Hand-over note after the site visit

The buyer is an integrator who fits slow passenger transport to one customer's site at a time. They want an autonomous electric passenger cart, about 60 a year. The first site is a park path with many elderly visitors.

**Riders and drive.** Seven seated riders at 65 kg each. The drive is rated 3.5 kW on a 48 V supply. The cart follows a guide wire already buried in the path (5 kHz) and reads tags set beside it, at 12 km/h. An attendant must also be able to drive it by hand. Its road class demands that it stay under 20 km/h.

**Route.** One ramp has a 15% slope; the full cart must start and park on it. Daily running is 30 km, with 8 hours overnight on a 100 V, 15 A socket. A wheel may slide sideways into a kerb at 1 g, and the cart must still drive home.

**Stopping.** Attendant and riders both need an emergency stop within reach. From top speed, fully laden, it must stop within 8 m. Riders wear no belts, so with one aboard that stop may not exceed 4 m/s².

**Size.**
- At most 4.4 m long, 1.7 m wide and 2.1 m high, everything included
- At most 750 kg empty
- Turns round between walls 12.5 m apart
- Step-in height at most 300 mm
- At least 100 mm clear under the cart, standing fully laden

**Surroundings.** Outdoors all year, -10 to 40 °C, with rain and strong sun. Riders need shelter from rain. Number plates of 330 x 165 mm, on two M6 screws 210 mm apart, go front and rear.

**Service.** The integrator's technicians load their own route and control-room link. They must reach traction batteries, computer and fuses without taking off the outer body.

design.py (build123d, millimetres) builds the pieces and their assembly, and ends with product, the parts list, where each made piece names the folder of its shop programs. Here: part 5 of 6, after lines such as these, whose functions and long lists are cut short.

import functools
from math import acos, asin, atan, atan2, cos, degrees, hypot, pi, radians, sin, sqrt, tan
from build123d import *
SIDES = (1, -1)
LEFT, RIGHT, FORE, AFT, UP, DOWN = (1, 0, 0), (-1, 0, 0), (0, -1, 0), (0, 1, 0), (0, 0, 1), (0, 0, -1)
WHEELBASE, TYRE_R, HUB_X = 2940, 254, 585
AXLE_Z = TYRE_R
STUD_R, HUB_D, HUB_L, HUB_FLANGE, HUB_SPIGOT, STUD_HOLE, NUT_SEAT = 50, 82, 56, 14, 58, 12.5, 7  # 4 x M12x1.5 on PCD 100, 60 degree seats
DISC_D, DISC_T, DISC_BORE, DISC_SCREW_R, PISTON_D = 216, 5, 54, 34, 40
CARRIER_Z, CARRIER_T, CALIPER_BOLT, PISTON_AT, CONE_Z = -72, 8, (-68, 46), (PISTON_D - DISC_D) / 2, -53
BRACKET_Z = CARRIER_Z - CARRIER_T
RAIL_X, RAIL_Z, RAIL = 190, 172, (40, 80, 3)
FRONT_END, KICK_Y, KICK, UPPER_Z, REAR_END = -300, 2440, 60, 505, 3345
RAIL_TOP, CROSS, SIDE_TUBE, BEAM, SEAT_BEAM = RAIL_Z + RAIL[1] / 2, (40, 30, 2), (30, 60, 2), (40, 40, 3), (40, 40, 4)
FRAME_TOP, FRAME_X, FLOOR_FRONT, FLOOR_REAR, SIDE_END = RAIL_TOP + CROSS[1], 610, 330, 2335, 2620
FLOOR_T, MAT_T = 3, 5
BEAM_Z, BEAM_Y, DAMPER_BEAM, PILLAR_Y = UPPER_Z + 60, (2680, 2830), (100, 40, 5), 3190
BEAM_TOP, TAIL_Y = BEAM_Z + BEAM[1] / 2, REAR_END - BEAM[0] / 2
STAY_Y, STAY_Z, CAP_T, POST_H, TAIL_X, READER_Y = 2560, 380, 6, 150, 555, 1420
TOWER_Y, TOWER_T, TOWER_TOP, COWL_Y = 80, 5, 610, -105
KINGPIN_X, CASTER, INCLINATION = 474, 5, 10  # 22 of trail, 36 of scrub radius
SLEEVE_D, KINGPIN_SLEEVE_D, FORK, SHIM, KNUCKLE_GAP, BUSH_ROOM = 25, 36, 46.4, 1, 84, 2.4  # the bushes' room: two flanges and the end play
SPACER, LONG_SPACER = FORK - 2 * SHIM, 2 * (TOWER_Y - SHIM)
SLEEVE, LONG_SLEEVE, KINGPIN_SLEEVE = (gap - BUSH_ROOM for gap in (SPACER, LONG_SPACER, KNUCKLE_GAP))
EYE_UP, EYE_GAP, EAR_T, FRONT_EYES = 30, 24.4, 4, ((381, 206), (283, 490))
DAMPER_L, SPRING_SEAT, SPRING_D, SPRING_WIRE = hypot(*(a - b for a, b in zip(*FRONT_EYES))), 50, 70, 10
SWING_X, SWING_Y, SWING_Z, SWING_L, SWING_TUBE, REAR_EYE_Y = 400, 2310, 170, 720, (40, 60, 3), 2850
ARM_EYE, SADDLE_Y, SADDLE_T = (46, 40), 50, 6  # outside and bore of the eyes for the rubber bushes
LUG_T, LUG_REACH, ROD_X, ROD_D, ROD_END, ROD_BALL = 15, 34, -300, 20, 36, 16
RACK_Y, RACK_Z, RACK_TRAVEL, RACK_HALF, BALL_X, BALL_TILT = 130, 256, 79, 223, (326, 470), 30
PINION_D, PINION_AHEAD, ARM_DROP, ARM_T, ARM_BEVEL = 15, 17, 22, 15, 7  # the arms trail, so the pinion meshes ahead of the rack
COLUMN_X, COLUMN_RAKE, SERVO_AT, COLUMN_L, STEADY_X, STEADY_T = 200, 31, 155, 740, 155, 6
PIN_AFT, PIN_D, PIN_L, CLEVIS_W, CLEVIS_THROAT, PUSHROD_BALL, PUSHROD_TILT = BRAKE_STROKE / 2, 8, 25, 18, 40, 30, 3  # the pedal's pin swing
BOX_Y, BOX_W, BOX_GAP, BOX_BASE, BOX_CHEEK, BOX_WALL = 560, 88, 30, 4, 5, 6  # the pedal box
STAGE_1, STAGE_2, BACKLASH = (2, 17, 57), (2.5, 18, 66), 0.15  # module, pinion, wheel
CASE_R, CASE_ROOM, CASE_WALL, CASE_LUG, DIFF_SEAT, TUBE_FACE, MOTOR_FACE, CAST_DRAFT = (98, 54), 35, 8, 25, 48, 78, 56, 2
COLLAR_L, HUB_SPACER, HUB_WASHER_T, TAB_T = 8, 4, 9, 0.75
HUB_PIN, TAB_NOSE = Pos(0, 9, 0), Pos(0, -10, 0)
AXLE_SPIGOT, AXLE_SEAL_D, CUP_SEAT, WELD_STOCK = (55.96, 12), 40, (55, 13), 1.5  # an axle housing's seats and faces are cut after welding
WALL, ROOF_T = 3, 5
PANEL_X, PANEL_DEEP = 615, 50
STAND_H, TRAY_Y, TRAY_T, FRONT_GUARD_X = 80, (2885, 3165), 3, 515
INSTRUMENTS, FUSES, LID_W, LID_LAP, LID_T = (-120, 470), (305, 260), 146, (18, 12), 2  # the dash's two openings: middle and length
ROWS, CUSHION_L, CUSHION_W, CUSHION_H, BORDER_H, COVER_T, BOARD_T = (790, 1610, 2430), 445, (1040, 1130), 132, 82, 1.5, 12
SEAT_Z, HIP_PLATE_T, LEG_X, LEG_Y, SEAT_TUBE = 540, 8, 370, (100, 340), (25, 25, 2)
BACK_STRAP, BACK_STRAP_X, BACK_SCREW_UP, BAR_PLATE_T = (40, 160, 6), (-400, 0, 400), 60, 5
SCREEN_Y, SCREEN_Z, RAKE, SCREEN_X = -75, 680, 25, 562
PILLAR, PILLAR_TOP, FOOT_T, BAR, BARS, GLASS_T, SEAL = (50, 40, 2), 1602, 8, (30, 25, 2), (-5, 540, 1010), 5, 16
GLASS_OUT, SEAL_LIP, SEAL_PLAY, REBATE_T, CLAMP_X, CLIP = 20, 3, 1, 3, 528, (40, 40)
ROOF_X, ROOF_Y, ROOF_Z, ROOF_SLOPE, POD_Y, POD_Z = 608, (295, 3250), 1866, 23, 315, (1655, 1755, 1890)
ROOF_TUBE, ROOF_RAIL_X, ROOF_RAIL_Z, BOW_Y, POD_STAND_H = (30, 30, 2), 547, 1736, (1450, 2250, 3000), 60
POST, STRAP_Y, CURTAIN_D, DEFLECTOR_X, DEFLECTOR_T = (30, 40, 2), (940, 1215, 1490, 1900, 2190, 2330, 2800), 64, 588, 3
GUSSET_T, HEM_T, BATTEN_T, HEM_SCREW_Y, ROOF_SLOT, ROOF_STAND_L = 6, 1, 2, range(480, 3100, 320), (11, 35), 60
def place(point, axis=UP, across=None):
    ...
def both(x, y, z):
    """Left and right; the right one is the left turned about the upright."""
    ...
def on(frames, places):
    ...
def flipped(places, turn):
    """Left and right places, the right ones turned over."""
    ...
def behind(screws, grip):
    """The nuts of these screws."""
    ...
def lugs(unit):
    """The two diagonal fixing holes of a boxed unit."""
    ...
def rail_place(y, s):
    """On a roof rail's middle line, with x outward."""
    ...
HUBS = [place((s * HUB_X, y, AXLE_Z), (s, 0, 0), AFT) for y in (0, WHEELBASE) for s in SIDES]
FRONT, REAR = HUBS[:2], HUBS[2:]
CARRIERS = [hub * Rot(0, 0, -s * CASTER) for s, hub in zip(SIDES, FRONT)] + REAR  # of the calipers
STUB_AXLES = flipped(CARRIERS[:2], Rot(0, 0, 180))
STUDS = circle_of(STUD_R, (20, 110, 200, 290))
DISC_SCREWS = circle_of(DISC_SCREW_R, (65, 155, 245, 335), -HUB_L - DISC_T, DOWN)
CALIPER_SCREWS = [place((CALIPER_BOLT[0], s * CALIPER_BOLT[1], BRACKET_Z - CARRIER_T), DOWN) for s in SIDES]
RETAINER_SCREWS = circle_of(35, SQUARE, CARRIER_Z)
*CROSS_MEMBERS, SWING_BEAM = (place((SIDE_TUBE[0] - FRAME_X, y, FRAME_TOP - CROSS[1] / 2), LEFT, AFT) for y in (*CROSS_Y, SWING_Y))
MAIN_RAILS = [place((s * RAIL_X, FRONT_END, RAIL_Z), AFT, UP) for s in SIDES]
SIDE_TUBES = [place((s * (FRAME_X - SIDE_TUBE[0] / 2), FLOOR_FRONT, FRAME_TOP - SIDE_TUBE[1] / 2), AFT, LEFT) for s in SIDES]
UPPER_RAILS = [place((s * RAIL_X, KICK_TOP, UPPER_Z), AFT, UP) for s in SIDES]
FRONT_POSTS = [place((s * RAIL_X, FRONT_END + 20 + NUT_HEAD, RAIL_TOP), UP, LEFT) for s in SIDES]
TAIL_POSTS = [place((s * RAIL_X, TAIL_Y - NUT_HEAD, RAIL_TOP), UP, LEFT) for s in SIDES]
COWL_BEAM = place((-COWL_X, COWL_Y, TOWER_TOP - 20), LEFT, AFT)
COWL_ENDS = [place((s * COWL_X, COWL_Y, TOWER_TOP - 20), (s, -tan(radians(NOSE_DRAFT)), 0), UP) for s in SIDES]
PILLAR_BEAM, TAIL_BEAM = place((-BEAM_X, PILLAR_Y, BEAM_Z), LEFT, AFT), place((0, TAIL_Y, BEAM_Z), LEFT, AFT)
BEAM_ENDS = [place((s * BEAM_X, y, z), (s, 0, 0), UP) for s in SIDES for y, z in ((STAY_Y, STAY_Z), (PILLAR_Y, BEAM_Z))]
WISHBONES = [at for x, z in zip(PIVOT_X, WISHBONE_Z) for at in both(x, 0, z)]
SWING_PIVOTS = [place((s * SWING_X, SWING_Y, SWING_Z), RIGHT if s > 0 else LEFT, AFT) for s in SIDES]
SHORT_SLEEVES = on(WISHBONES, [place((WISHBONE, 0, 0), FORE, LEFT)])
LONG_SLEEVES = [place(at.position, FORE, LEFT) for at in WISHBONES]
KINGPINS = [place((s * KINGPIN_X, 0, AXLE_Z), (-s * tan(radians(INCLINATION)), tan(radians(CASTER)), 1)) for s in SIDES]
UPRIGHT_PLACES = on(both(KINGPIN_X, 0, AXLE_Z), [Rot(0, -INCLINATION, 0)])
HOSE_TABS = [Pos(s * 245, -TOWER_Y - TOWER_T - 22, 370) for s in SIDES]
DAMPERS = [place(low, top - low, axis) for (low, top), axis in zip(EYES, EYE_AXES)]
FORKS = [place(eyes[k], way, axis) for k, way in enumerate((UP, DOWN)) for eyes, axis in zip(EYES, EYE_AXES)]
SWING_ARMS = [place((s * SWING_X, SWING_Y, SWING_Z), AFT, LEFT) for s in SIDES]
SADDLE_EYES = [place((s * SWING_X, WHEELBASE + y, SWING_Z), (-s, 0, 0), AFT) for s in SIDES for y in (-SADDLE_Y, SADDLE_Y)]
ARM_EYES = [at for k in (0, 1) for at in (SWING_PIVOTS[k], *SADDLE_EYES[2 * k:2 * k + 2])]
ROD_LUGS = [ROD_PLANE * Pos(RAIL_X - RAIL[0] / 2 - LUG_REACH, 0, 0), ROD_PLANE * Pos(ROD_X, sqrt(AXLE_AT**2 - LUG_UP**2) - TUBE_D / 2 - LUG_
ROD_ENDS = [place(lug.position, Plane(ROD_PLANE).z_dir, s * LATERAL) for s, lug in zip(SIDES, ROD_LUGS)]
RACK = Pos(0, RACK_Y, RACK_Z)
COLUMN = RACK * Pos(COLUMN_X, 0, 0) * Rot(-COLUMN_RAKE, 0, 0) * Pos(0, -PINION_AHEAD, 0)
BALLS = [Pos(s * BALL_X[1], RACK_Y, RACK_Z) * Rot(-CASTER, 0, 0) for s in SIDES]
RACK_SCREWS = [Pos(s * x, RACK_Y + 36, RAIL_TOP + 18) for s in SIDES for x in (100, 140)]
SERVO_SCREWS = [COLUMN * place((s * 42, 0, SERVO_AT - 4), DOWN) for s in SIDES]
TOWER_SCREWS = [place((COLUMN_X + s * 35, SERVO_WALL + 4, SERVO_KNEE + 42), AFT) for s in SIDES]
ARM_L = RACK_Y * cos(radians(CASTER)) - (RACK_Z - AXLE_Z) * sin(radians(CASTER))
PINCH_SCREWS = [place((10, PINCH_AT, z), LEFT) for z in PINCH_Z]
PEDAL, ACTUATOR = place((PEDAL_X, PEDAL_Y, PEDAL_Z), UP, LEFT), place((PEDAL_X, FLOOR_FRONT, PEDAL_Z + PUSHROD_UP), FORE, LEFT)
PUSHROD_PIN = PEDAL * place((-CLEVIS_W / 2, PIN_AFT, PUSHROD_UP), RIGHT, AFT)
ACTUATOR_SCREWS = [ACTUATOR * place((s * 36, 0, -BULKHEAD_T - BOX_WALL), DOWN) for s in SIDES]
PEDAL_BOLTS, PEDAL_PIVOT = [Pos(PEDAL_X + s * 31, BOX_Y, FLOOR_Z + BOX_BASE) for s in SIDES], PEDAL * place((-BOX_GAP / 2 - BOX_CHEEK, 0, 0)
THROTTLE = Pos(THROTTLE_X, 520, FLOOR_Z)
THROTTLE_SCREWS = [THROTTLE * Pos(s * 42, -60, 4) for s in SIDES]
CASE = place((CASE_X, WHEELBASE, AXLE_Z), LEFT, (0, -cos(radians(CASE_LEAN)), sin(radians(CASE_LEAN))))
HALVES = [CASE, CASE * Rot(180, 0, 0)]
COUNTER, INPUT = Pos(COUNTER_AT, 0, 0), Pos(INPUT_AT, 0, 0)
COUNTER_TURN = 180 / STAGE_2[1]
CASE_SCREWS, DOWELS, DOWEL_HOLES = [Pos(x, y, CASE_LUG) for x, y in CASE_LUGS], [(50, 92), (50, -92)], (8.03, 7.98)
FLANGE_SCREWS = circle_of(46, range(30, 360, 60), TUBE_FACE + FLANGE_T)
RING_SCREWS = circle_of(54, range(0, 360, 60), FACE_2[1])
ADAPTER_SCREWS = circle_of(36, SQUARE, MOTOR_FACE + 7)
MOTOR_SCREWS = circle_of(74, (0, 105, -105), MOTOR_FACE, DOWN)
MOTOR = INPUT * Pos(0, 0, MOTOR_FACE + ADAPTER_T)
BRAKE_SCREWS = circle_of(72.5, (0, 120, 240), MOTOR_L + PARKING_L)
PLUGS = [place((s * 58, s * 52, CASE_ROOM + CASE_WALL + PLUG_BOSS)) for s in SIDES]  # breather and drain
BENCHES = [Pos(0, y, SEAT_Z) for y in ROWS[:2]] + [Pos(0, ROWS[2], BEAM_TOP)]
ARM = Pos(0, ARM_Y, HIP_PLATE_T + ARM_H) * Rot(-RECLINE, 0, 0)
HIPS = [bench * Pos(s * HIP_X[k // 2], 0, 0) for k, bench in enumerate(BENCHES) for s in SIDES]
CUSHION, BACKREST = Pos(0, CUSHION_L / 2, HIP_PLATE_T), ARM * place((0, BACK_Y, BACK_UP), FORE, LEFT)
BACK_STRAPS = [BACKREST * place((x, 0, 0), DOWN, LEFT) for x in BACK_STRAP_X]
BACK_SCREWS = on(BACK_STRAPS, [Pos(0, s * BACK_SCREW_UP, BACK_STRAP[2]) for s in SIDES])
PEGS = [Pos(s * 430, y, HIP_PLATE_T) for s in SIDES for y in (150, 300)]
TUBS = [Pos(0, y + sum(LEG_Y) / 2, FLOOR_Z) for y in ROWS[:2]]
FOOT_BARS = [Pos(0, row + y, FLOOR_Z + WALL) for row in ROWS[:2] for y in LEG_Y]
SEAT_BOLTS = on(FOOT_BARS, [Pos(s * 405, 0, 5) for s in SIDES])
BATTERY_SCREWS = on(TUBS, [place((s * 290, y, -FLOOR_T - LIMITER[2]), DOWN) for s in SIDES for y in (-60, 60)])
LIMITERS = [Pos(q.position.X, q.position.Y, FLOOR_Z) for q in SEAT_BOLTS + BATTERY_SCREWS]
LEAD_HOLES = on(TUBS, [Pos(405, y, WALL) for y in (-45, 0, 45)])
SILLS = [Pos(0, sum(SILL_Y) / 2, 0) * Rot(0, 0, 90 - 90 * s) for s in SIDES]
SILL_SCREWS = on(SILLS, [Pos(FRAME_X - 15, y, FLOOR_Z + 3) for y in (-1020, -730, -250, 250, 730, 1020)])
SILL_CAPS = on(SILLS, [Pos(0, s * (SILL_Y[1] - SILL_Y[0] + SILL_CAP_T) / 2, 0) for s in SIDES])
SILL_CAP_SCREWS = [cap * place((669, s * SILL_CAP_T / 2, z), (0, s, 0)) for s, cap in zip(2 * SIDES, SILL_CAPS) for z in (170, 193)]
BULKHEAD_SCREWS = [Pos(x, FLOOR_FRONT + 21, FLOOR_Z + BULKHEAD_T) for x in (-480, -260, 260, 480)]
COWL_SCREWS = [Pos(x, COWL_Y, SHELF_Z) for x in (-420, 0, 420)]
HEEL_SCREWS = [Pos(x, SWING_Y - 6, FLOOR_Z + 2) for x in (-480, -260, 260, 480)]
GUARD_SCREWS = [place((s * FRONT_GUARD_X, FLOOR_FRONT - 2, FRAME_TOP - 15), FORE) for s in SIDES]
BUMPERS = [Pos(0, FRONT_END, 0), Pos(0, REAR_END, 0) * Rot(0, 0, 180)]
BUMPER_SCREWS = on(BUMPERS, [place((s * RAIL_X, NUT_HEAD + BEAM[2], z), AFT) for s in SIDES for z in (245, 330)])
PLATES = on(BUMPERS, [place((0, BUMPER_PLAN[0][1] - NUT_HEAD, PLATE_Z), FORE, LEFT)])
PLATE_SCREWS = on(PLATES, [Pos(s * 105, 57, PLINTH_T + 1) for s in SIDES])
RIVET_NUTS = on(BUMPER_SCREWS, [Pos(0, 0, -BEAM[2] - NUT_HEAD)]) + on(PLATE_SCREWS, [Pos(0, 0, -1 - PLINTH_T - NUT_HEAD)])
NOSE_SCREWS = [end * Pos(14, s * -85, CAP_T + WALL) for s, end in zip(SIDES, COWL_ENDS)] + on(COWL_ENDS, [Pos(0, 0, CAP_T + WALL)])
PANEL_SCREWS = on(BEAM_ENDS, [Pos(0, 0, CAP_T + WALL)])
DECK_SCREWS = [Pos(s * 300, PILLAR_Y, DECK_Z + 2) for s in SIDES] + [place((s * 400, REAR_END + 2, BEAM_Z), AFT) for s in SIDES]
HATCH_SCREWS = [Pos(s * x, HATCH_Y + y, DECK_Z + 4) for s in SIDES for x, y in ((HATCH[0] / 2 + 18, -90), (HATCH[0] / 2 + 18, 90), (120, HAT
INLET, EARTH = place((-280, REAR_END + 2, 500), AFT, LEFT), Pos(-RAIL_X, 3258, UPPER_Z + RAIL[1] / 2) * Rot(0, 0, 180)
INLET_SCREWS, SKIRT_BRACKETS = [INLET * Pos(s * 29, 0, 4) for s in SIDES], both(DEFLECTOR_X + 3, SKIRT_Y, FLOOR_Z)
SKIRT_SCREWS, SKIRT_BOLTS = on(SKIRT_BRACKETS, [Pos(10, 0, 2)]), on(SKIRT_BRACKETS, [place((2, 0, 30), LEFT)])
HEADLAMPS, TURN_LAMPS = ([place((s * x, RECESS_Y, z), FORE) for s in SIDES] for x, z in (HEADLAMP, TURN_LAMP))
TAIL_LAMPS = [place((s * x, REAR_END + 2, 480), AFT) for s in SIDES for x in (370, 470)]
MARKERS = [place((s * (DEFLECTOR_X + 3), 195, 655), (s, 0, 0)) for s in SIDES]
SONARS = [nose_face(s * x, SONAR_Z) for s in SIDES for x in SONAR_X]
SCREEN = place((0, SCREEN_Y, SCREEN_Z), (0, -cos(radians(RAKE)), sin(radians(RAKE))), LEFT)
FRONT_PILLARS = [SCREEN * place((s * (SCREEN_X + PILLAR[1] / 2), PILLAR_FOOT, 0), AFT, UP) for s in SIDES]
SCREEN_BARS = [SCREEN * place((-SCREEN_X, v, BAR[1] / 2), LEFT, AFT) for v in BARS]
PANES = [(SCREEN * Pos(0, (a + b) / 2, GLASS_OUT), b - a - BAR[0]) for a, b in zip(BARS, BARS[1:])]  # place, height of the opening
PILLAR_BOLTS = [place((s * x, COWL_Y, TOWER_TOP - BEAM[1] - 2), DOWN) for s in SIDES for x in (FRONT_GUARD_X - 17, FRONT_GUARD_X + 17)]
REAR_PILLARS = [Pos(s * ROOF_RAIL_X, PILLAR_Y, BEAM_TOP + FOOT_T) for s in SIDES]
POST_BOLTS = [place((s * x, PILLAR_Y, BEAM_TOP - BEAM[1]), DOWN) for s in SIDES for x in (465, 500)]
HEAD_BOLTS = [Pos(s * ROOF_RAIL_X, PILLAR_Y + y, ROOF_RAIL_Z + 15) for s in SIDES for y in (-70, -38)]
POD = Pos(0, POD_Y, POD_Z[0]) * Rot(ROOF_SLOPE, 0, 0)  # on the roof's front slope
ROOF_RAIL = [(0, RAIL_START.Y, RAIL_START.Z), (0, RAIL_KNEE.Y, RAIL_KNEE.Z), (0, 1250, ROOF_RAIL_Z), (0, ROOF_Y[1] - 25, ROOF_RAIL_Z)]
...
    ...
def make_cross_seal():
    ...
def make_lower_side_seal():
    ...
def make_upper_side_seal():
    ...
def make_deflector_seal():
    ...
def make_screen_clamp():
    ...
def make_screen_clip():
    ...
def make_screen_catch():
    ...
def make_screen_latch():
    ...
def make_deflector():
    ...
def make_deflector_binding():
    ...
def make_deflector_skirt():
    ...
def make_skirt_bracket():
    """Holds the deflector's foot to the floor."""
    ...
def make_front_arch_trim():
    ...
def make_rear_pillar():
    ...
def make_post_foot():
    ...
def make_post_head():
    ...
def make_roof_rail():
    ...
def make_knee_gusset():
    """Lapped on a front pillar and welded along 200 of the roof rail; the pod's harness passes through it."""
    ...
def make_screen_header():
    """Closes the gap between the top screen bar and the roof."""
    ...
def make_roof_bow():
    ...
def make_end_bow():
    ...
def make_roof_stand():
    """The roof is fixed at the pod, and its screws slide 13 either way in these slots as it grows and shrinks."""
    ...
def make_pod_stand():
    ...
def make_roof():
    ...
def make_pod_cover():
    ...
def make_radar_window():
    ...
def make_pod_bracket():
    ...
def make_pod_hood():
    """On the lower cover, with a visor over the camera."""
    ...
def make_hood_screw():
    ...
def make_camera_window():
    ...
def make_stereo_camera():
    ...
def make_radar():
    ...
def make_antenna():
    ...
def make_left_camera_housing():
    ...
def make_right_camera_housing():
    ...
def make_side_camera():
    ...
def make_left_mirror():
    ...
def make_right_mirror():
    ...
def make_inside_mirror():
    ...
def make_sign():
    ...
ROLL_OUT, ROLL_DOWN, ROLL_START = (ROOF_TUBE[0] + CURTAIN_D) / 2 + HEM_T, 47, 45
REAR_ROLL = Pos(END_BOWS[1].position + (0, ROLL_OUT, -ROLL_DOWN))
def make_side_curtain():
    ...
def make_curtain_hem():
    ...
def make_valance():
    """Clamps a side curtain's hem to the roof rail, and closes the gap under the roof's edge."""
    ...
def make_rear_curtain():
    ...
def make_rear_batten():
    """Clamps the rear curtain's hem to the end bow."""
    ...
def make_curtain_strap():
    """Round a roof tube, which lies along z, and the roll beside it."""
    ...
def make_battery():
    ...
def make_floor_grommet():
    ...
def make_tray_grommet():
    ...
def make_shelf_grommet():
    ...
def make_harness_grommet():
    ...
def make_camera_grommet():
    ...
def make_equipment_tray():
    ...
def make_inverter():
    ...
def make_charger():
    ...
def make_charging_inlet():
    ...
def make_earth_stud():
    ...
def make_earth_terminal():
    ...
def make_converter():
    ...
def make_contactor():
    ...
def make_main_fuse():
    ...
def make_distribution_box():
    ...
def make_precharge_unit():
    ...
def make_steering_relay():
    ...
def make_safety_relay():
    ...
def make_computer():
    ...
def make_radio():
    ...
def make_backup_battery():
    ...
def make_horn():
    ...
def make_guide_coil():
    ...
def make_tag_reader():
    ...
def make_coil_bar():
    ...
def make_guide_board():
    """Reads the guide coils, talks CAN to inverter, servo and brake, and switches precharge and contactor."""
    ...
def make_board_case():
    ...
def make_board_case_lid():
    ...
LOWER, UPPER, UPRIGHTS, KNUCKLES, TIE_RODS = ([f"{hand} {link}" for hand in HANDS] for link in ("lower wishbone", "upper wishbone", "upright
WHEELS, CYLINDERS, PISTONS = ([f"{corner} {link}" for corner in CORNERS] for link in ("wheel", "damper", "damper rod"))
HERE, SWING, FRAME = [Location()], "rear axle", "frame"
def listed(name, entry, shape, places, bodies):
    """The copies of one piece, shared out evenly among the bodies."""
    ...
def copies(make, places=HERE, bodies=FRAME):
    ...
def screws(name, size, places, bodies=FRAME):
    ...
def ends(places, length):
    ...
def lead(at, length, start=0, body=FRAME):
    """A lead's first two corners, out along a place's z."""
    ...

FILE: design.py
def plug(unit, k, length):
    return lead({**TRAY_UNITS, **SHELF_UNITS}[unit] * socket(unit, k), length)


def lock_for(travel):
    """The left knuckle's angle with the rack moved to the left by travel; positive steers to the left."""
    pin = Plane(KINGPINS[0])
    arm, ball = (pin.to_local_coords(Vector(x, RACK_Y, RACK_Z)) for x in (BALL_X[1], BALL_X[0] + travel))
    a, b = hypot(arm.X, arm.Y), hypot(ball.X, ball.Y)
    apart = degrees(acos((a * a + b * b + (arm.Z - ball.Z) ** 2 - TIE_ROD**2) / (2 * a * b)))
    return (degrees(atan2(ball.Y, ball.X) - atan2(arm.Y, arm.X)) - apart + 180) % 360 - 180


if __name__ == "__main__":
    kick = radians(KICK)
    counter_turned, input_turned = CASE * COUNTER * Rot(0, 0, COUNTER_TURN), CASE * INPUT * Rot(0, 0, -COUNTER_TURN * STAGE_1[2] / STAGE_1[1])
    gear_bearings = [half * shaft * Pos(0, 0, CASE_ROOM) for shaft in (COUNTER, INPUT) for half in HALVES]
    carrier_bearings, axle_bearings = on(HALVES, [Pos(0, 0, DIFF_SEAT)]), on(REAR, [Pos(0, 0, BRACKET_Z - CUP_SEAT[1])])
    hub_bearings = on(FRONT, [Pos(0, 0, -15), place((0, 0, CONE_Z + 15), DOWN)])
    long_bolts = on(LONG_SLEEVES, [place((0, 0, -TOWER_Y - TOWER_T), DOWN)])
    fork_bolts, swing_bolts, saddle_bolts = (on(eyes, [Pos(0, 0, FORK / 2 + t)]) for eyes, t in ((SHORT_SLEEVES, 5), (SWING_PIVOTS, EAR_T), (SADDLE_EYES, SADDLE_T)))
    short_pivots, short_bodies = SHORT_SLEEVES + SWING_PIVOTS + SADDLE_EYES, 2 * UPRIGHTS + [FRAME] * 2 + [SWING] * 4
    eye_bolts = on(FORKS, [place((EYE_GAP / 2 + EAR_T, 0, 0), LEFT)])
    eye_bodies = LOWER + [SWING] * 2 + [FRAME] * 4
    kingpins = on(KINGPINS, [Pos(0, 0, -KNUCKLE_GAP / 2 - CARRIER_T)])
    steering_arms = flipped([ball * Pos(s * (KINGPIN_X - BALL_X[1]), -ARM_L, -ARM_DROP - ARM_T / 2) for s, ball in zip(SIDES, BALLS)], Rot(0, 180, 0))
    arms, backs, cushions = (on(BENCHES, [at]) for at in (ARM, BACKREST, CUSHION))
    deflector_x, rebate_at = DEFLECTOR_X + 1.5, -GLASS_T / 2 - SEAL_LIP - REBATE_T / 2
    side_rebates = [place((s * (SCREEN_X - SEAL / 2), 0, rebate_at), AFT, LEFT) for s in SIDES]
    lamps, display_screws = HEADLAMPS + TURN_LAMPS, on([SCREEN_FOOT], lugs(DISPLAY))
    assembly = Compound(children=[
        *copies(make_main_rail, MAIN_RAILS),  # Main rail
        *copies(make_kick_rail, [place((s * RAIL_X, KICK_Y, RAIL_Z), (0, cos(kick), sin(kick)), (0, -sin(kick), cos(kick))) for s in SIDES]),  # Kick rail
        *copies(make_upper_rail, UPPER_RAILS),  # Upper rail
        *copies(make_cross_member, CROSS_MEMBERS),  # Cross member
        *copies(make_pivot_beam, [SWING_BEAM]),  # Pivot beam
        *copies(make_side_tube, SIDE_TUBES),  # Side tube
        *copies(make_front_post, FRONT_POSTS),  # Front post
        *copies(make_tail_post, TAIL_POSTS),  # Tail post
        *copies(make_seat_beam, [place((0, BEAM_Y[0], BEAM_Z), LEFT, AFT)]),  # Seat beam
        *copies(make_damper_beam, [place((0, BEAM_Y[1], BEAM_Z), LEFT, AFT)]),  # Damper beam
        *copies(make_pillar_beam, [PILLAR_BEAM]),  # Pillar beam
        *copies(make_tail_beam, [TAIL_BEAM]),  # Tail beam
        *copies(make_panel_stay, BEAM_ENDS[::2]),  # Panel stay
        *copies(make_beam_cap, BEAM_ENDS),  # Beam cap
        *copies(make_cowl_beam, [COWL_BEAM]),  # Cowl beam
        *copies(make_cowl_cap, flipped(COWL_ENDS, Pos(0, 0, CAP_T) * Rot(180, 0, 0))),  # Cowl cap
        *copies(make_tower_plate, [Pos(0, s * (TOWER_Y + TOWER_T / 2), 0) for s in SIDES]),  # Tower plate
        *copies(make_tower_top, [Pos(0, 0, FRONT_EYES[1][1] + EYE_UP)]),  # Tower top
        *copies(make_column_shelf),  # Column shelf
        *copies(make_hose_tab, HOSE_TABS),  # Hose tab
        *listed("Hose grommet", make_camera_grommet.entry, make_camera_grommet(), HOSE_TABS, FRAME),  # Hose grommet
        *copies(make_rack_plate),  # Rack plate
        *copies(make_fork_ear, on(FORKS, [Pos(s * (EYE_GAP + EAR_T) / 2, 0, 0) for s in SIDES]), eye_bodies),  # Fork ear
        *copies(make_swing_hanger, [place(at.position, DOWN, LEFT) for at in SWING_PIVOTS]),  # Swing hanger
        *copies(make_rod_lug, ROD_LUGS, [FRAME, SWING]),  # Rod lug
        *copies(make_short_crush_sleeve, behind(SEAT_BOLTS, 5 + WALL + FLOOR_T + CROSS[1] / 2) + behind(PEDAL_BOLTS, BOX_BASE + FLOOR_T + CROSS[1] / 2) + behind(HEAD_BOLTS, ROOF_TUBE[1] / 2)),  # Short crush sleeve
        *copies(make_long_crush_sleeve, behind(PILLAR_BOLTS, 2 + BEAM[1] / 2) + behind(POST_BOLTS, BEAM[1] / 2)),  # Long crush sleeve
        *copies(make_deck_stand, [place((q.position.X, PILLAR_Y, BEAM_TOP + STAND_H / 2), LEFT, AFT) for q in DECK_SCREWS[:2]]),  # Deck stand
        *copies(make_flush_nut, FRAME_NUTS),  # Flush nut
        *copies(make_side_tube_plug, on(SIDE_TUBES, [Pos(0, 0, SIDE_END - FLOOR_FRONT) * Rot(0, 0, 90)])),  # Side tube plug
        *copies(make_beam_plug, on(FRONT_POSTS, [Pos(0, 0, POST_H)]) + ends([TAIL_BEAM], 2 * TAIL_X)),  # Beam plug

        *copies(make_lower_wishbone, WISHBONES[:2], LOWER),  # Lower wishbone
        *copies(make_upper_wishbone, WISHBONES[2:], UPPER),  # Upper wishbone
        *copies(make_long_sleeve, LONG_SLEEVES, LOWER + UPPER),  # Long sleeve
        *copies(make_short_sleeve, SHORT_SLEEVES, LOWER + UPPER),  # Short sleeve
        *copies(make_pivot_bush, ends(LONG_SLEEVES, LONG_SLEEVE) + ends(SHORT_SLEEVES, SLEEVE) + ends(KINGPINS, KINGPIN_SLEEVE), 2 * (LOWER + UPPER) + UPRIGHTS),  # Pivot bush
        *copies(make_long_spacer, LONG_SLEEVES),  # Long spacer
        *copies(make_short_spacer, short_pivots, short_bodies),  # Short spacer
        *copies(make_pivot_shim, ends(LONG_SLEEVES, LONG_SPACER + SHIM) + ends(short_pivots, SPACER + SHIM), [FRAME] * 4 + short_bodies),  # Pivot shim
        *copies(make_long_pivot_bolt, long_bolts),  # Long pivot bolt
        *copies(make_short_pivot_bolt, fork_bolts + swing_bolts + saddle_bolts, short_bodies),  # Short pivot bolt
        *screws("Wishbone nut", "ISO7040 M12", behind(long_bolts, 2 * (TOWER_Y + TOWER_T))),  # Wishbone nut
        *screws("Pivot nut", "ISO7040 M12", behind(fork_bolts, FORK + 10) + behind(swing_bolts, FORK + 2 * EAR_T) + behind(saddle_bolts, FORK + 2 * SADDLE_T), short_bodies),  # Pivot nut
        *copies(make_upright, UPRIGHT_PLACES, UPRIGHTS),  # Upright
        *copies(make_kingpin_sleeve, KINGPINS, UPRIGHTS),  # Kingpin sleeve
        *copies(make_knuckle, STUB_AXLES, KNUCKLES),  # Knuckle
        *copies(make_front_caliper_bracket, CARRIERS[:2], KNUCKLES),  # Front caliper bracket
        *copies(make_steering_arm, steering_arms, KNUCKLES),  # Steering arm
        *copies(make_kingpin, kingpins, KNUCKLES),  # Kingpin
        *screws("Kingpin nut", "ISO7040 M12", behind(kingpins, 0), KNUCKLES),  # Kingpin nut
        *copies(make_damper_body, DAMPERS[:2], CYLINDERS[:2]),  # Damper body
        *copies(make_damper_rod, DAMPERS[:2], PISTONS[:2]),  # Damper rod
        *copies(make_road_spring, on(DAMPERS[:2], [Pos(0, 0, SPRING_SEAT)]), CYLINDERS[:2]),  # Road spring
        *copies(make_bump_stop, DAMPERS[:2], PISTONS[:2]),  # Bump stop
        *copies(make_rear_damper_body, DAMPERS[2:], CYLINDERS[2:]),  # Rear damper body
        *copies(make_rear_damper_rod, DAMPERS[2:], PISTONS[2:]),  # Rear damper rod
        *copies(make_rear_road_spring, on(DAMPERS[2:], [Pos(0, 0, SPRING_SEAT)]), CYLINDERS[2:]),  # Rear road spring
        *copies(make_rear_bump_stop, DAMPERS[2:], PISTONS[2:]),  # Rear bump stop
        *copies(make_eye_bolt, eye_bolts, eye_bodies),  # Eye bolt
        *screws("Eye nut", "ISO7040 M10", behind(eye_bolts, EYE_GAP + 2 * EAR_T), eye_bodies),  # Eye nut

        *copies(make_front_hub, FRONT, WHEELS[:2]),  # Front hub
        *copies(make_hub_bearing_outer, hub_bearings, WHEELS[:2]),  # Hub bearing outer
        *copies(make_hub_bearing_inner, hub_bearings, KNUCKLES),  # Hub bearing inner
        *copies(make_bearing_spacer, on(FRONT, [Pos(0, 0, CONE_Z / 2)]), KNUCKLES),  # Bearing spacer
        *copies(make_hub_seal, on(FRONT, [Pos(0, 0, -HUB_L - DISC_T)]), WHEELS[:2]),  # Hub seal
        *copies(make_axle_nut, FRONT, KNUCKLES),  # Axle nut
        *copies(make_grease_cap, FRONT, WHEELS[:2]),  # Grease cap
        *copies(make_rear_hub, REAR, WHEELS[2:]),  # Rear hub
        *copies(make_brake_disc, HUBS, WHEELS),  # Brake disc
        *screws("Disc screw", "ISO7380 M8x16", on(HUBS, DISC_SCREWS), WHEELS),  # Disc screw
        *copies(make_caliper, CARRIERS, KNUCKLES + [SWING] * 2),  # Caliper
        *copies(make_caliper_screw, on(CARRIERS, CALIPER_SCREWS), KNUCKLES + [SWING] * 2),  # Caliper screw
        *copies(make_wheel_stud, on(HUBS, STUDS), WHEELS),  # Wheel stud
        *copies(make_wheel, HUBS, WHEELS),  # Wheel
        *copies(make_tyre, HUBS, WHEELS),  # Tyre
        *copies(make_wheel_nut, on(HUBS, STUDS), WHEELS),  # Wheel nut

        *copies(make_left_case, HALVES[:1], SWING),  # Left case
        *copies(make_right_case, HALVES[1:], SWING),  # Right case

        *screws("Case dowel", "ISO2338 8x24", [CASE * Pos(*q, -12) for q in DOWELS], SWING),  # Case dowel
        *screws("Case screw", "ISO4762 M8x45", on([CASE], CASE_SCREWS), SWING),  # Case screw
        *copies(make_drain_plug, [HALVES[1] * PLUGS[1]], SWING),  # Drain plug
        *copies(make_breather, [HALVES[1] * PLUGS[0]], SWING),  # Breather
        *copies(make_input_shaft, [input_turned], "rotor"),  # Input shaft
        *copies(make_motor_key, [input_turned], "rotor"),  # Motor key
        *copies(make_countershaft, [counter_turned], "countershaft"),  # Countershaft
        *copies(make_counter_wheel, [counter_turned], "countershaft"),  # Counter wheel
        *copies(make_wheel_key, [counter_turned], "countershaft"),  # Wheel key
        *copies(make_gear_bearing_inner, gear_bearings, ["countershaft", "rotor"]),  # Gear bearing inner
        *copies(make_gear_bearing_outer, gear_bearings, SWING),  # Gear bearing outer
        *copies(make_differential_carrier, [CASE], "differential"),  # Differential carrier
        *copies(make_side_gear, [place(CASE.position, way, AFT) for way in (LEFT, RIGHT)], WHEELS[2:]),  # Side gear
        *copies(make_ring_gear, [CASE], "differential"),  # Ring gear
        *screws("Ring gear screw", "ISO4762 M8x30", on([CASE], RING_SCREWS), "differential"),  # Ring gear screw
        *copies(make_carrier_bearing_inner, carrier_bearings, "differential"),  # Carrier bearing inner
        *copies(make_carrier_bearing_outer, carrier_bearings, SWING),  # Carrier bearing outer
        *copies(make_motor_adapter, [CASE * INPUT], SWING),  # Motor adapter
        *copies(make_input_seal, [CASE * INPUT * place((0, 0, MOTOR_FACE + 7.5), DOWN)], SWING),  # Input seal
        *screws("Adapter screw", "ISO4762 M8x20", on([CASE * INPUT], ADAPTER_SCREWS), SWING),  # Adapter screw
        *copies(make_motor_stator, [CASE * INPUT], SWING),  # Motor stator
        *copies(make_motor_rotor, [input_turned], "rotor"),  # Motor rotor
        *screws("Motor screw", "ISO4762 M8x30", on([CASE * INPUT], MOTOR_SCREWS), SWING),  # Motor screw
        *copies(make_parking_brake, [CASE * MOTOR], SWING),  # Parking brake
        *copies(make_parking_disc, [input_turned * Pos(0, 0, MOTOR.position.Z)], "rotor"),  # Parking disc
        *screws("Parking brake screw", "ISO4762 M8x90", on([CASE * MOTOR], BRAKE_SCREWS), SWING),  # Parking brake screw
        *copies(make_axle_flange, HALVES, SWING),  # Axle flange
        *copies(make_axle_seal, on(HALVES, [place((0, 0, TUBE_FACE - 5), DOWN)]), SWING),  # Axle seal
        *screws("Flange screw", "ISO4762 M8x25", on(HALVES, FLANGE_SCREWS), SWING),  # Flange screw
        *copies(make_left_axle_tube, REAR[:1], SWING),  # Left axle tube
        *copies(make_right_axle_tube, REAR[1:], SWING),  # Right axle tube
        *copies(make_bearing_cup, REAR, SWING),  # Bearing cup
        *copies(make_rear_caliper_bracket, REAR, SWING),  # Rear caliper bracket
        *copies(make_axle_saddle, [Pos(s * (SWING_X + t * (FORK + SADDLE_T) / 2), WHEELBASE, AXLE_Z) for s in SIDES for t in SIDES], SWING),  # Axle saddle
        *copies(make_left_half_shaft, REAR[:1], WHEELS[2]),  # Left half shaft
        *copies(make_right_half_shaft, REAR[1:], WHEELS[3]),  # Right half shaft
        *copies(make_shaft_collar, on(axle_bearings, [Pos(0, 0, -COLLAR_L / 2)]), WHEELS[2:]),  # Shaft collar
        *copies(make_axle_bearing_inner, axle_bearings, WHEELS[2:]),  # Axle bearing inner
        *copies(make_axle_bearing_outer, axle_bearings, SWING),  # Axle bearing outer
        *copies(make_bearing_retainer, REAR, SWING),  # Bearing retainer
        *screws("Retainer screw", "ISO7380 M8x20", on(REAR, RETAINER_SCREWS), SWING),  # Retainer screw
        *copies(make_hub_spacer, on(REAR, [Pos(0, 0, BRACKET_Z + HUB_SPACER / 2)]), WHEELS[2:]),  # Hub spacer
        *copies(make_hub_key, on(REAR, [Rot(0, 0, angle) for angle in (0, 180)]), WHEELS[2:]),  # Hub key
        *copies(make_hub_washer, REAR, WHEELS[2:]),  # Hub washer
        *copies(make_hub_pin, on(REAR, [HUB_PIN]), WHEELS[2:]),  # Hub pin
        *copies(make_tab_washer, on(REAR, [Pos(0, 0, HUB_WASHER_T)]), WHEELS[2:]),  # Tab washer
        *screws("Hub screw", "ISO4017 M10x30", on(REAR, [Pos(0, 0, HUB_WASHER_T + TAB_T)]), WHEELS[2:]),  # Hub screw
        *copies(make_swing_arm, SWING_ARMS, SWING),  # Swing arm
        *copies(make_swing_arm_plug, on(SWING_ARMS, [Pos(0, 0, SWING_L), place((0, 0, SWING_START), DOWN, LEFT)]), SWING),  # Swing arm plug
        *copies(make_arm_eye, ARM_EYES, SWING),  # Arm eye
        *copies(make_arm_bush, ends(ARM_EYES, SWING_TUBE[0]), SWING),  # Arm bush
        *copies(make_lateral_rod, [ROD_ENDS[0] * place((0, 0, 0), LEFT)], SWING),  # Lateral rod
        *copies(make_rod_end, ROD_ENDS, SWING),  # Rod end
        *copies(make_rod_ball, ROD_ENDS, [FRAME, SWING]),  # Rod ball
        *screws("Rod end nut", "ISO4035 M12", on(ROD_ENDS, [place((ROD_END, 0, 0), RIGHT, AFT)]), SWING),  # Rod end nut
        *screws("Rod end screw", "ISO4017 M12x30", on(ROD_ENDS, [place((0, 0, -ROD_BALL / 2), DOWN)]), [FRAME, SWING]),  # Rod end screw

        *copies(make_rack_housing, [RACK]),  # Rack housing
        *copies(make_rack, [RACK], "rack"),  # Rack
        *copies(make_pinion, [COLUMN], "steering"),  # Pinion
        *copies(make_tie_rod, [Pos(s * BALL_X[0], RACK_Y, RACK_Z) * Rot(-CASTER, 0, 90 - 90 * s) for s in SIDES], TIE_RODS),  # Tie rod
        *copies(make_ball_stud, BALLS, KNUCKLES),  # Ball stud
        *copies(make_bellows, [RACK * place((0, 0, 0), way) for way in (LEFT, RIGHT)]),  # Bellows
        *screws("Ball stud nut", "ISO7040 M10", behind(BALLS, ARM_DROP + ARM_T), KNUCKLES),  # Ball stud nut
        *screws("Rack screw", "ISO4762 M8x20", RACK_SCREWS),  # Rack screw
        *copies(make_servo_bracket),  # Servo bracket
        *screws("Tower screw", "ISO4762 M8x20", TOWER_SCREWS),  # Tower screw
        *screws("Tower nut", "ISO7040 M8", behind(TOWER_SCREWS, 4 + TOWER_T)),  # Tower nut
        *copies(make_column_coupling, [COLUMN], "steering"),  # Column coupling
        *screws("Pinch screw", "ISO4762 M8x20", on([COLUMN], PINCH_SCREWS), "steering"),  # Pinch screw
        *copies(make_steering_servo, [COLUMN]),  # Steering servo
        *copies(make_column_shaft, [COLUMN], "steering"),  # Column shaft
        *screws("Servo screw", "ISO4762 M8x16", SERVO_SCREWS),  # Servo screw
        *copies(make_column_steady),  # Column steady
        *screws("Steady screw", "ISO4762 M6x20", STEADY_SCREWS),  # Steady screw
        *copies(make_steering_wheel, [COLUMN * Pos(0, 0, COLUMN_L)], "steering"),  # Steering wheel
        *screws("Steering wheel nut", "ISO7040 M12", [COLUMN * Pos(0, 0, COLUMN_L + 27)], "steering"),  # Steering wheel nut
        *copies(make_pedal_base),  # Pedal base
        *copies(make_pedal_wall),  # Pedal wall
        *copies(make_pedal_cheek, [PEDAL * Pos(s * (BOX_GAP + BOX_CHEEK) / 2, 0, 0) for s in SIDES]),  # Pedal cheek
        *screws("Pedal box bolt", "ISO4017 M8x50", PEDAL_BOLTS),  # Pedal box bolt
        *screws("Pedal box nut", "ISO7040 M8", behind(PEDAL_BOLTS, BOX_BASE + FLOOR_T + CROSS[1])),  # Pedal box nut
        *copies(make_pedal_pivot, [PEDAL_PIVOT]),  # Pedal pivot
        *screws("Pedal pivot nut", "ISO7040 M8", behind([PEDAL_PIVOT], 0)),  # Pedal pivot nut
        *copies(make_pedal_lever, [PEDAL], "brake pedal"),  # Pedal lever
        *copies(make_pedal_hub, [PEDAL * place((0, 0, 0), LEFT)], "brake pedal"),  # Pedal hub
        *copies(make_pedal_plate, [PEDAL * PEDAL_PAD], "brake pedal"),  # Pedal plate
        *copies(make_pedal_rubber, [PEDAL * PEDAL_PAD * Pos(0, 0, 4)], "brake pedal"),  # Pedal rubber
        *copies(make_brake_actuator, [ACTUATOR]),  # Brake actuator
        *copies(make_brake_piston, [ACTUATOR], "brake"),  # Brake piston
        *copies(make_pushrod, [ACTUATOR], "pushrod"),  # Pushrod
        *copies(make_pushrod_pin, [PUSHROD_PIN], "pushrod"),  # Pushrod pin
        *copies(make_pushrod_washer, behind([PUSHROD_PIN], CLEVIS_W), "pushrod"),  # Pushrod washer
        *copies(make_split_pin, [PUSHROD_PIN * SPLIT_PIN], "pushrod"),  # Split pin
        *screws("Actuator screw", "ISO4762 M8x20", ACTUATOR_SCREWS),  # Actuator screw
        *copies(make_brake_reservoir, [RESERVOIR]),  # Brake reservoir
        *copies(make_reservoir_stand, [RESERVOIR_STAND]),  # Reservoir stand
        *copies(make_reservoir_nut, behind([RESERVOIR], 2)),  # Reservoir nut
        *copies(make_accelerator_base, [THROTTLE]),  # Accelerator base
        *copies(make_accelerator_treadle, [THROTTLE], "accelerator"),  # Accelerator treadle
        *screws("Accelerator screw", "TAPPING 4.8x13", THROTTLE_SCREWS),  # Accelerator screw

        *copies(make_floor),  # Floor
        *copies(make_floor_mat),  # Floor mat
        *copies(make_sill, SILLS),  # Sill
        *copies(make_sill_cap, SILL_CAPS),  # Sill cap
        *screws("Sill cap screw", "TAPPING 4.8x19", SILL_CAP_SCREWS),  # Sill cap screw
        *screws("Sill screw", "TAPPING 4.8x16", SILL_SCREWS),  # Sill screw
        *copies(make_bulkhead),  # Bulkhead
        *screws("Bulkhead screw", "TAPPING 4.8x16", BULKHEAD_SCREWS),  # Bulkhead screw
        *screws("Cowl screw", "ISO7380 M6x20", COWL_SCREWS),  # Cowl screw
        *copies(make_heel_panel),  # Heel panel
        *screws("Heel panel screw", "ISO7380 M6x20", HEEL_SCREWS),  # Heel panel screw
        *copies(make_front_guard, [Pos(s * FRONT_GUARD_X, 0, 0) for s in SIDES]),  # Front guard
        *screws("Guard screw", "TAPPING 4.8x13", GUARD_SCREWS),  # Guard screw
        *copies(make_nose),  # Nose
        *copies(make_left_bezel),  # Left bezel
        *copies(make_right_bezel),  # Right bezel
        *copies(make_headlamp, HEADLAMPS),  # Headlamp
        *copies(make_turn_lamp, TURN_LAMPS),  # Turn lamp
        *screws("Front lamp nut", "ISO7040 M10", behind(lamps, 4)),  # Front lamp nut
        *copies(make_ultrasonic_sensor, SONARS),  # Ultrasonic sensor
        *copies(make_fairing_screw, NOSE_SCREWS + PANEL_SCREWS),  # Fairing screw
        *copies(make_bumper, BUMPERS),  # Bumper
        *copies(make_rivet_nut, RIVET_NUTS),  # Rivet nut
        *screws("Bumper screw", "ISO4762 M6x25", BUMPER_SCREWS),  # Bumper screw
        *copies(make_plate_plinth, PLATES),  # Plate plinth
        *copies(make_number_plate, PLATES),  # Number plate
        *screws("Plate screw", "ISO7380 M6x40", PLATE_SCREWS),  # Plate screw
        *copies(make_left_rear_panel),  # Left rear panel
        *copies(make_right_rear_panel),  # Right rear panel
        *copies(make_rear_guard, [Pos(s * (PANEL_X + TRIM_T + GUARD_X) / 2, WHEELBASE, AXLE_Z) for s in SIDES]),  # Rear guard
        *copies(make_rear_arch_trim, [Pos(s * (PANEL_X + TRIM_T / 2), WHEELBASE, AXLE_Z) for s in SIDES]),  # Rear arch trim
        *copies(make_rear_deck),  # Rear deck
        *screws("Deck screw", "ISO7380 M6x20", DECK_SCREWS),  # Deck screw
        *copies(make_deck_hatch),  # Deck hatch
        *listed("Hatch nut", make_flush_nut.entry, make_flush_nut(), on(HATCH_SCREWS, [Pos(0, 0, -2)]), FRAME),  # Hatch nut
        *screws("Hatch screw", "ISO7380 M6x20", HATCH_SCREWS),  # Hatch screw
        *copies(make_tail_lamp, TAIL_LAMPS),  # Tail lamp
        *screws("Tail lamp nut", "ISO7040 M10", behind(TAIL_LAMPS, 2)),  # Tail lamp nut
        *copies(make_dash_stand, DASH_STANDS),  # Dash stand
        *screws("Stand screw", "TAPPING 4.8x13", STAND_SCREWS),  # Stand screw
        *copies(make_dash),  # Dash
        *screws("Dash screw", "TAPPING 4.8x13", DASH_SCREWS),  # Dash screw
        *listed("Dash nut", make_flush_nut.entry, make_flush_nut(), on(DASH_LID_SCREWS, [Pos(0, 0, -LID_T)]), FRAME),  # Dash nut
        *copies(make_instrument_panel),  # Instrument panel
        *copies(make_fuse_lid),  # Fuse lid
        *screws("Dash lid screw", "ISO7380 M6x20", DASH_LID_SCREWS),  # Dash lid screw

        *copies(make_pedestal, TUBS),  # Pedestal
        *copies(make_limiter, LIMITERS),  # Limiter
        *copies(make_foot_bar, FOOT_BARS),  # Foot bar
        *copies(make_seat_leg, on(FOOT_BARS, [Pos(s * LEG_X, 0, 5) for s in SIDES])),  # Seat leg
        *copies(make_seat_tube, on(BENCHES[:2], [place((0, y, -SEAT_TUBE[1] / 2), LEFT, AFT) for y in LEG_Y])),  # Seat tube
        *screws("Seat bolt", "ISO4017 M8x55", SEAT_BOLTS),  # Seat bolt
        *screws("Seat nut", "ISO7040 M8", behind(SEAT_BOLTS, 5 + WALL + FLOOR_T + CROSS[1])),  # Seat nut
        *copies(make_hip_plate, flipped(on(HIPS[:4], [Pos(0, 0, HIP_PLATE_T / 2)]), Rot(0, 180, 0))),  # Hip plate
        *copies(make_rear_hip_plate, flipped(on(HIPS[4:], [Pos(0, 0, HIP_PLATE_T / 2)]), Rot(0, 180, 0))),  # Rear hip plate
        *copies(make_back_stay, on(HIPS, [Pos(STAY_ENDS[0]) * Rot(-STAY_LEAN, 0, 0) * Rot(0, 0, 90)])),  # Back stay
        *copies(make_stay_cap, on(HIPS, [ARM])),  # Stay cap
        *copies(make_hip_rail, HIPS),  # Hip rail
        *copies(make_station_plate, [STATION_PLATE]),  # Station plate
        *copies(make_grab_rail, arms[:2]),  # Grab rail
        *copies(make_rear_grab_rail, arms[2:]),  # Rear grab rail
        *copies(make_back_bar, on(BENCHES[:2], [BACK_BAR])),  # Back bar
        *copies(make_rear_back_bar, on(BENCHES[2:], [BACK_BAR])),  # Rear back bar
        *copies(make_bar_plate, BAR_PLATES),  # Bar plate
        *copies(make_back_strap, on(BENCHES, BACK_STRAPS)),  # Back strap
        *copies(make_seat_board, cushions[:2]),  # Seat board
        *copies(make_seat_foam, cushions[:2]),  # Seat foam
        *copies(make_seat_top, cushions[:2]),  # Seat top
        *copies(make_seat_border, cushions[:2]),  # Seat border
        *copies(make_rear_seat_board, cushions[2:]),  # Rear seat board
        *copies(make_rear_seat_foam, cushions[2:]),  # Rear seat foam
        *copies(make_rear_seat_top, cushions[2:]),  # Rear seat top
        *copies(make_rear_seat_border, cushions[2:]),  # Rear seat border
        *copies(make_seat_peg, on(BENCHES, PEGS)),  # Seat peg
        *copies(make_back_board, backs[:2]),  # Back board
        *copies(make_back_foam, backs[:2]),  # Back foam
        *copies(make_back_cover, backs[:2]),  # Back cover
        *copies(make_rear_back_board, backs[2:]),  # Rear back board
        *copies(make_rear_back_foam, backs[2:]),  # Rear back foam
        *copies(make_rear_back_cover, backs[2:]),  # Rear back cover
        *copies(make_tee_nut, behind(on(BENCHES, BACK_SCREWS), BACK_STRAP[2] + BOARD_T)),  # Tee nut
        *screws("Backrest screw", "ISO7380 M6x16", on(BENCHES, BACK_SCREWS)),  # Backrest screw

        *copies(make_front_pillar, FRONT_PILLARS),  # Front pillar
        *copies(make_pillar_foot, both(0, COWL_Y, TOWER_TOP)),  # Pillar foot
        *screws("Pillar bolt", "ISO4017 M8x65", PILLAR_BOLTS + POST_BOLTS),  # Pillar bolt
        *screws("Pillar nut", "ISO7040 M8", behind(PILLAR_BOLTS, 2 + BEAM[1] + FOOT_T) + behind(POST_BOLTS, BEAM[1] + FOOT_T)),  # Pillar nut
        *copies(make_lower_screen_bar, SCREEN_BARS[:1]),  # Lower screen bar
        *copies(make_screen_bar, SCREEN_BARS[1:]),  # Screen bar
        *copies(make_cross_rebate, [at * place((0, s * (h - SEAL) / 2, rebate_at), LEFT, AFT) for at, h in PANES for s in SIDES]),  # Cross rebate
        *copies(make_lower_side_rebate, on([PANES[0][0]], side_rebates)),  # Lower side rebate
        *copies(make_upper_side_rebate, on([PANES[1][0]], side_rebates)),  # Upper side rebate
        *copies(make_lower_pane, [PANES[0][0]]),  # Lower pane
        *copies(make_upper_pane, [PANES[1][0]]),  # Upper pane
        *copies(make_cross_seal, [at * place((0, -s * h / 2, 0), LEFT, (0, s, 0)) for at, h in PANES for s in SIDES]),  # Cross seal
        *copies(make_lower_side_seal, [PANES[0][0] * place((-s * SCREEN_X, 0, 0), AFT, (s, 0, 0)) for s in SIDES]),  # Lower side seal
        *copies(make_upper_side_seal, [PANES[1][0] * place((-s * SCREEN_X, 0, 0), AFT, (s, 0, 0)) for s in SIDES]),  # Upper side seal
        *copies(make_screen_clamp, CLAMPS),  # Screen clamp
        *copies(make_screen_clip, CLIPS),  # Screen clip
        *copies(make_screen_catch, [CATCH]),  # Screen catch
        *copies(make_screen_latch, [LATCH]),  # Screen latch
        *screws("Clamp screw", "TAPPING 4.8x13", CLAMP_SCREWS),  # Clamp screw
        *copies(make_deflector_seal, [SCREEN * place((s * deflector_x, 475, -PILLAR[0] / 2), AFT, DOWN) for s in SIDES]),  # Deflector seal
        *copies(make_deflector, [Pos(s * deflector_x, 0, 0) for s in SIDES]),  # Deflector
        *copies(make_deflector_binding, [Pos(s * (DEFLECTOR_X + 4), 0, 0) for s in SIDES]),  # Deflector binding
        *copies(make_deflector_skirt, [Pos(s * (DEFLECTOR_X + 4), 0, 0) for s in SIDES]),  # Deflector skirt
        *copies(make_skirt_bracket, SKIRT_BRACKETS),  # Skirt bracket
        *screws("Skirt bracket screw", "TAPPING 4.8x16", SKIRT_SCREWS),  # Skirt bracket screw
        *screws("Skirt screw", "ISO7380 M6x12", SKIRT_BOLTS),  # Skirt screw
        *screws("Skirt nut", "ISO7040 M6", behind(SKIRT_BOLTS, 4)),  # Skirt nut
        *copies(make_front_arch_trim, [Pos(s * (DEFLECTOR_X + 5 + TRIM_T / 2), 0, 0) for s in SIDES]),  # Front arch trim
        *copies(make_side_marker, MARKERS),  # Side marker
        *screws("Marker nut", "ISO7040 M10", behind(MARKERS, 3)),  # Marker nut
        *copies(make_rear_pillar, REAR_PILLARS),  # Rear pillar
        *copies(make_post_foot, flipped(REAR_PILLARS, Rot(0, 0, 180))),  # Post foot
        *copies(make_post_head, [Pos(s * ROOF_RAIL_X, PILLAR_Y, ROOF_RAIL_Z - 15) for s in SIDES]),  # Post head

        *screws("Head bolt", "ISO4017 M8x50", HEAD_BOLTS),  # Head bolt
        *screws("Head nut", "ISO7040 M8", behind(HEAD_BOLTS, ROOF_TUBE[1] + FOOT_T)),  # Head nut
        *copies(make_roof_rail, ROOF_RAILS),  # Roof rail
        *copies(make_roof_bow, ROOF_BOWS),  # Roof bow
        *copies(make_roof_tube_plug, ends(ROOF_BOWS, 2 * SCREEN_X) + on(ROOF_RAILS, [place(ROOF_RAIL[-1], AFT, LEFT)])),  # Roof tube plug
        *copies(make_end_bow, END_BOWS),  # End bow
        *copies(make_knee_gusset, [Pos(s * (SCREEN_X - GUSSET_T / 2), 0, 0) for s in SIDES]),  # Knee gusset
        *copies(make_screen_header, [SCREEN]),  # Screen header
        *copies(make_roof_stand, on(ROOF_SCREWS, [place((0, 0, -ROOF_T - STAND_H / 2), FORE, LEFT)])),  # Roof stand
        *copies(make_pod_stand, on(POD_SCREWS, [place((0, 0, -2 - ROOF_T - POD_STAND_H / 2), LEFT, AFT)])),  # Pod stand
        *copies(make_roof),  # Roof
        *copies(make_large_washer, BAR_SCREWS + behind(ROOF_SCREWS, ROOF_T + 3)),  # Large washer
        *copies(make_roof_screw, ROOF_SCREWS),  # Roof screw
        *screws("Pod screw", "ISO7380 M6x20", POD_SCREWS),  # Pod screw
        *screws("Roof nut", "ISO7040 M6", behind(ROOF_SCREWS, ROOF_T + 4.6) + behind(POD_SCREWS, ROOF_T + 5)),  # Roof nut
        *copies(make_side_curtain, [Pos(s * (ROOF_RAIL_X + ROLL_OUT), 0, 0) for s in SIDES]),  # Side curtain
        *copies(make_curtain_hem, [Pos(s * (ROOF_RAIL_X + (ROOF_TUBE[0] + HEM_T) / 2), 0, 0) for s in SIDES]),  # Curtain hem
        *copies(make_valance, [Pos(s * (ROOF_RAIL_X + HEM_SCREW.position.X - BATTEN_T / 2), 0, 0) for s in SIDES]),  # Valance
        *copies(make_rear_curtain, [REAR_ROLL]),  # Rear curtain
        *copies(make_rear_batten, [Pos(REAR_HEM_SCREWS[2].position)]),  # Rear batten
        *screws("Hem screw", "TAPPING 4.8x13", HEM_SCREWS + REAR_HEM_SCREWS),  # Hem screw
        *copies(make_curtain_strap, [rail_place(y, s) for s in SIDES for y in STRAP_Y] + [END_BOWS[1] * Pos(0, 0, s * 475) for s in SIDES]),  # Curtain strap

        *copies(make_pod_bracket),  # Pod bracket
        *copies(make_pod_cover, [POD]),  # Pod cover
        *copies(make_radar_window),  # Radar window
        *copies(make_radar, [RADAR]),  # Radar
        *screws("Radar screw", "TAPPING 4.8x13", on([RADAR], lugs(RADAR_BOX))),  # Radar screw
        *copies(make_stereo_camera, [CAMERA]),  # Stereo camera
        *screws("Camera screw", "TAPPING 4.8x13", CAMERA_SCREWS),  # Camera screw
        *copies(make_pod_hood, [Pos(0, POD_Y, POD_Z[1])]),  # Pod hood
        *copies(make_camera_window, [Pos(0, POD_Y, POD_Z[1])]),  # Camera window
        *copies(make_hood_screw, HOOD_SCREWS),  # Hood screw
        *copies(make_antenna, [ANTENNA]),  # Antenna
        *screws("Antenna nut", "ISO4035 M12", behind([ANTENNA], ROOF_T)),  # Antenna nut
        *copies(make_left_camera_housing, PILLAR_SIDES[:1]),  # Left camera housing
        *copies(make_right_camera_housing, PILLAR_SIDES[1:]),  # Right camera housing
        *copies(make_side_camera, [at * place((447, s * 12, 39), (0, s, 0), LEFT) for s, at in zip(SIDES, PILLAR_SIDES)]),  # Side camera
        *copies(make_left_mirror),  # Left mirror
        *copies(make_right_mirror),  # Right mirror
        *copies(make_inside_mirror, [INNER_MIRROR]),  # Inside mirror
        *copies(make_sign, [SIGN]),  # Sign
        *screws("Fitting screw", "TAPPING 4.8x13", MIRROR_SCREWS + HOUSING_SCREWS),  # Fitting screw
        *screws("Sign screw", "TAPPING 4.8x13", INNER_SCREWS + SIGN_SCREWS),  # Sign screw

        *copies(make_battery, on(TUBS, [Pos(0, 0, WALL)])),  # Battery
        *listed("Battery washer", make_limiter.entry, make_limiter(), behind(BATTERY_SCREWS, 0), FRAME),  # Battery washer
        *screws("Battery screw", "ISO4017 M8x25", BATTERY_SCREWS),  # Battery screw
        *copies(make_equipment_tray),  # Equipment tray
        *copies(make_floor_grommet, on(LEAD_HOLES, [Pos(0, 0, -WALL)])),  # Floor grommet
        *copies(make_tray_grommet, TRAY_HOLES),  # Tray grommet
        *copies(make_shelf_grommet, SHELF_HOLES),  # Shelf grommet
        *copies(make_harness_grommet, HARNESS_HOLES),  # Harness grommet
        *copies(make_camera_grommet, CAMERA_HOLES),  # Camera grommet
        *copies(make_inverter, [TRAY_UNITS[INVERTER]]),  # Inverter
        *copies(make_charger, [TRAY_UNITS[CHARGER]]),  # Charger
        *copies(make_charging_inlet, [INLET]),  # Charging inlet
        *screws("Inlet screw", "TAPPING 4.8x13", INLET_SCREWS),  # Inlet screw
        *copies(make_earth_stud, [EARTH]),  # Earth stud
        *copies(make_earth_terminal, [EARTH * Pos(0, 0, 2)]),  # Earth terminal
        *screws("Earth nut", "ISO7040 M6", [EARTH * Pos(0, 0, 2.8)]),  # Earth nut
        *copies(make_converter, [TRAY_UNITS[CONVERTER]]),  # Converter
        *copies(make_contactor, [TRAY_UNITS[CONTACTOR]]),  # Contactor
        *copies(make_main_fuse, [TRAY_UNITS[FUSE]]),  # Main fuse
        *copies(make_distribution_box, [TRAY_UNITS[DISTRIBUTION]]),  # Distribution box
        *copies(make_precharge_unit, [TRAY_UNITS[PRECHARGE]]),  # Precharge unit
        *screws("Tray screw", "ISO7380 M6x20", TRAY_SCREWS),  # Tray screw
        *screws("Unit screw", "TAPPING 4.8x13", TRAY_UNIT_SCREWS),  # Unit screw
        *copies(make_computer, [SHELF_UNITS[COMPUTER]]),  # Computer
        *copies(make_radio, [SHELF_UNITS[RADIO]]),  # Radio
        *copies(make_backup_battery, [SHELF_UNITS[BACKUP]]),  # Backup battery
        *copies(make_horn, [SHELF_UNITS[HORN]]),  # Horn
        *copies(make_steering_relay, [SHELF_UNITS[RELAY]]),  # Steering relay
        *copies(make_safety_relay, [SHELF_UNITS[SAFETY]]),  # Safety relay
        *screws("Shelf screw", "TAPPING 4.8x13", SHELF_UNIT_SCREWS),  # Shelf screw
        *copies(make_board_case, [SHELF_UNITS[BOARD_BOX]]),  # Board case
        *copies(make_guide_board, [CONTROLLER]),  # Guide board
        *screws("Board screw", "ISO4762 M3x6", on([SHELF_UNITS[BOARD_BOX]], BOARD_SCREWS)),  # Board screw
        *copies(make_board_case_lid, [SHELF_UNITS[BOARD_BOX]]),  # Board case lid
        *screws("Lid screw", "ISO7380 M4x12", on([SHELF_UNITS[BOARD_BOX]], LID_SCREWS)),  # Lid screw
        *copies(make_coil_bar, [COIL_BAR]),  # Coil bar
        *screws("Coil bar screw", "ISO7380 M6x30", on(BAR_SCREWS, [Pos(0, 0, 1.6)])),  # Coil bar screw
        *copies(make_guide_coil, COILS),  # Guide coil
        *screws("Coil screw", "TAPPING 4.8x13", on(COILS, lugs(COIL))),  # Coil screw
        *copies(make_tag_reader, [TAG_READER]),  # Tag reader
        *screws("Reader screw", "TAPPING 4.8x13", on([TAG_READER], lugs(READER))),  # Reader screw
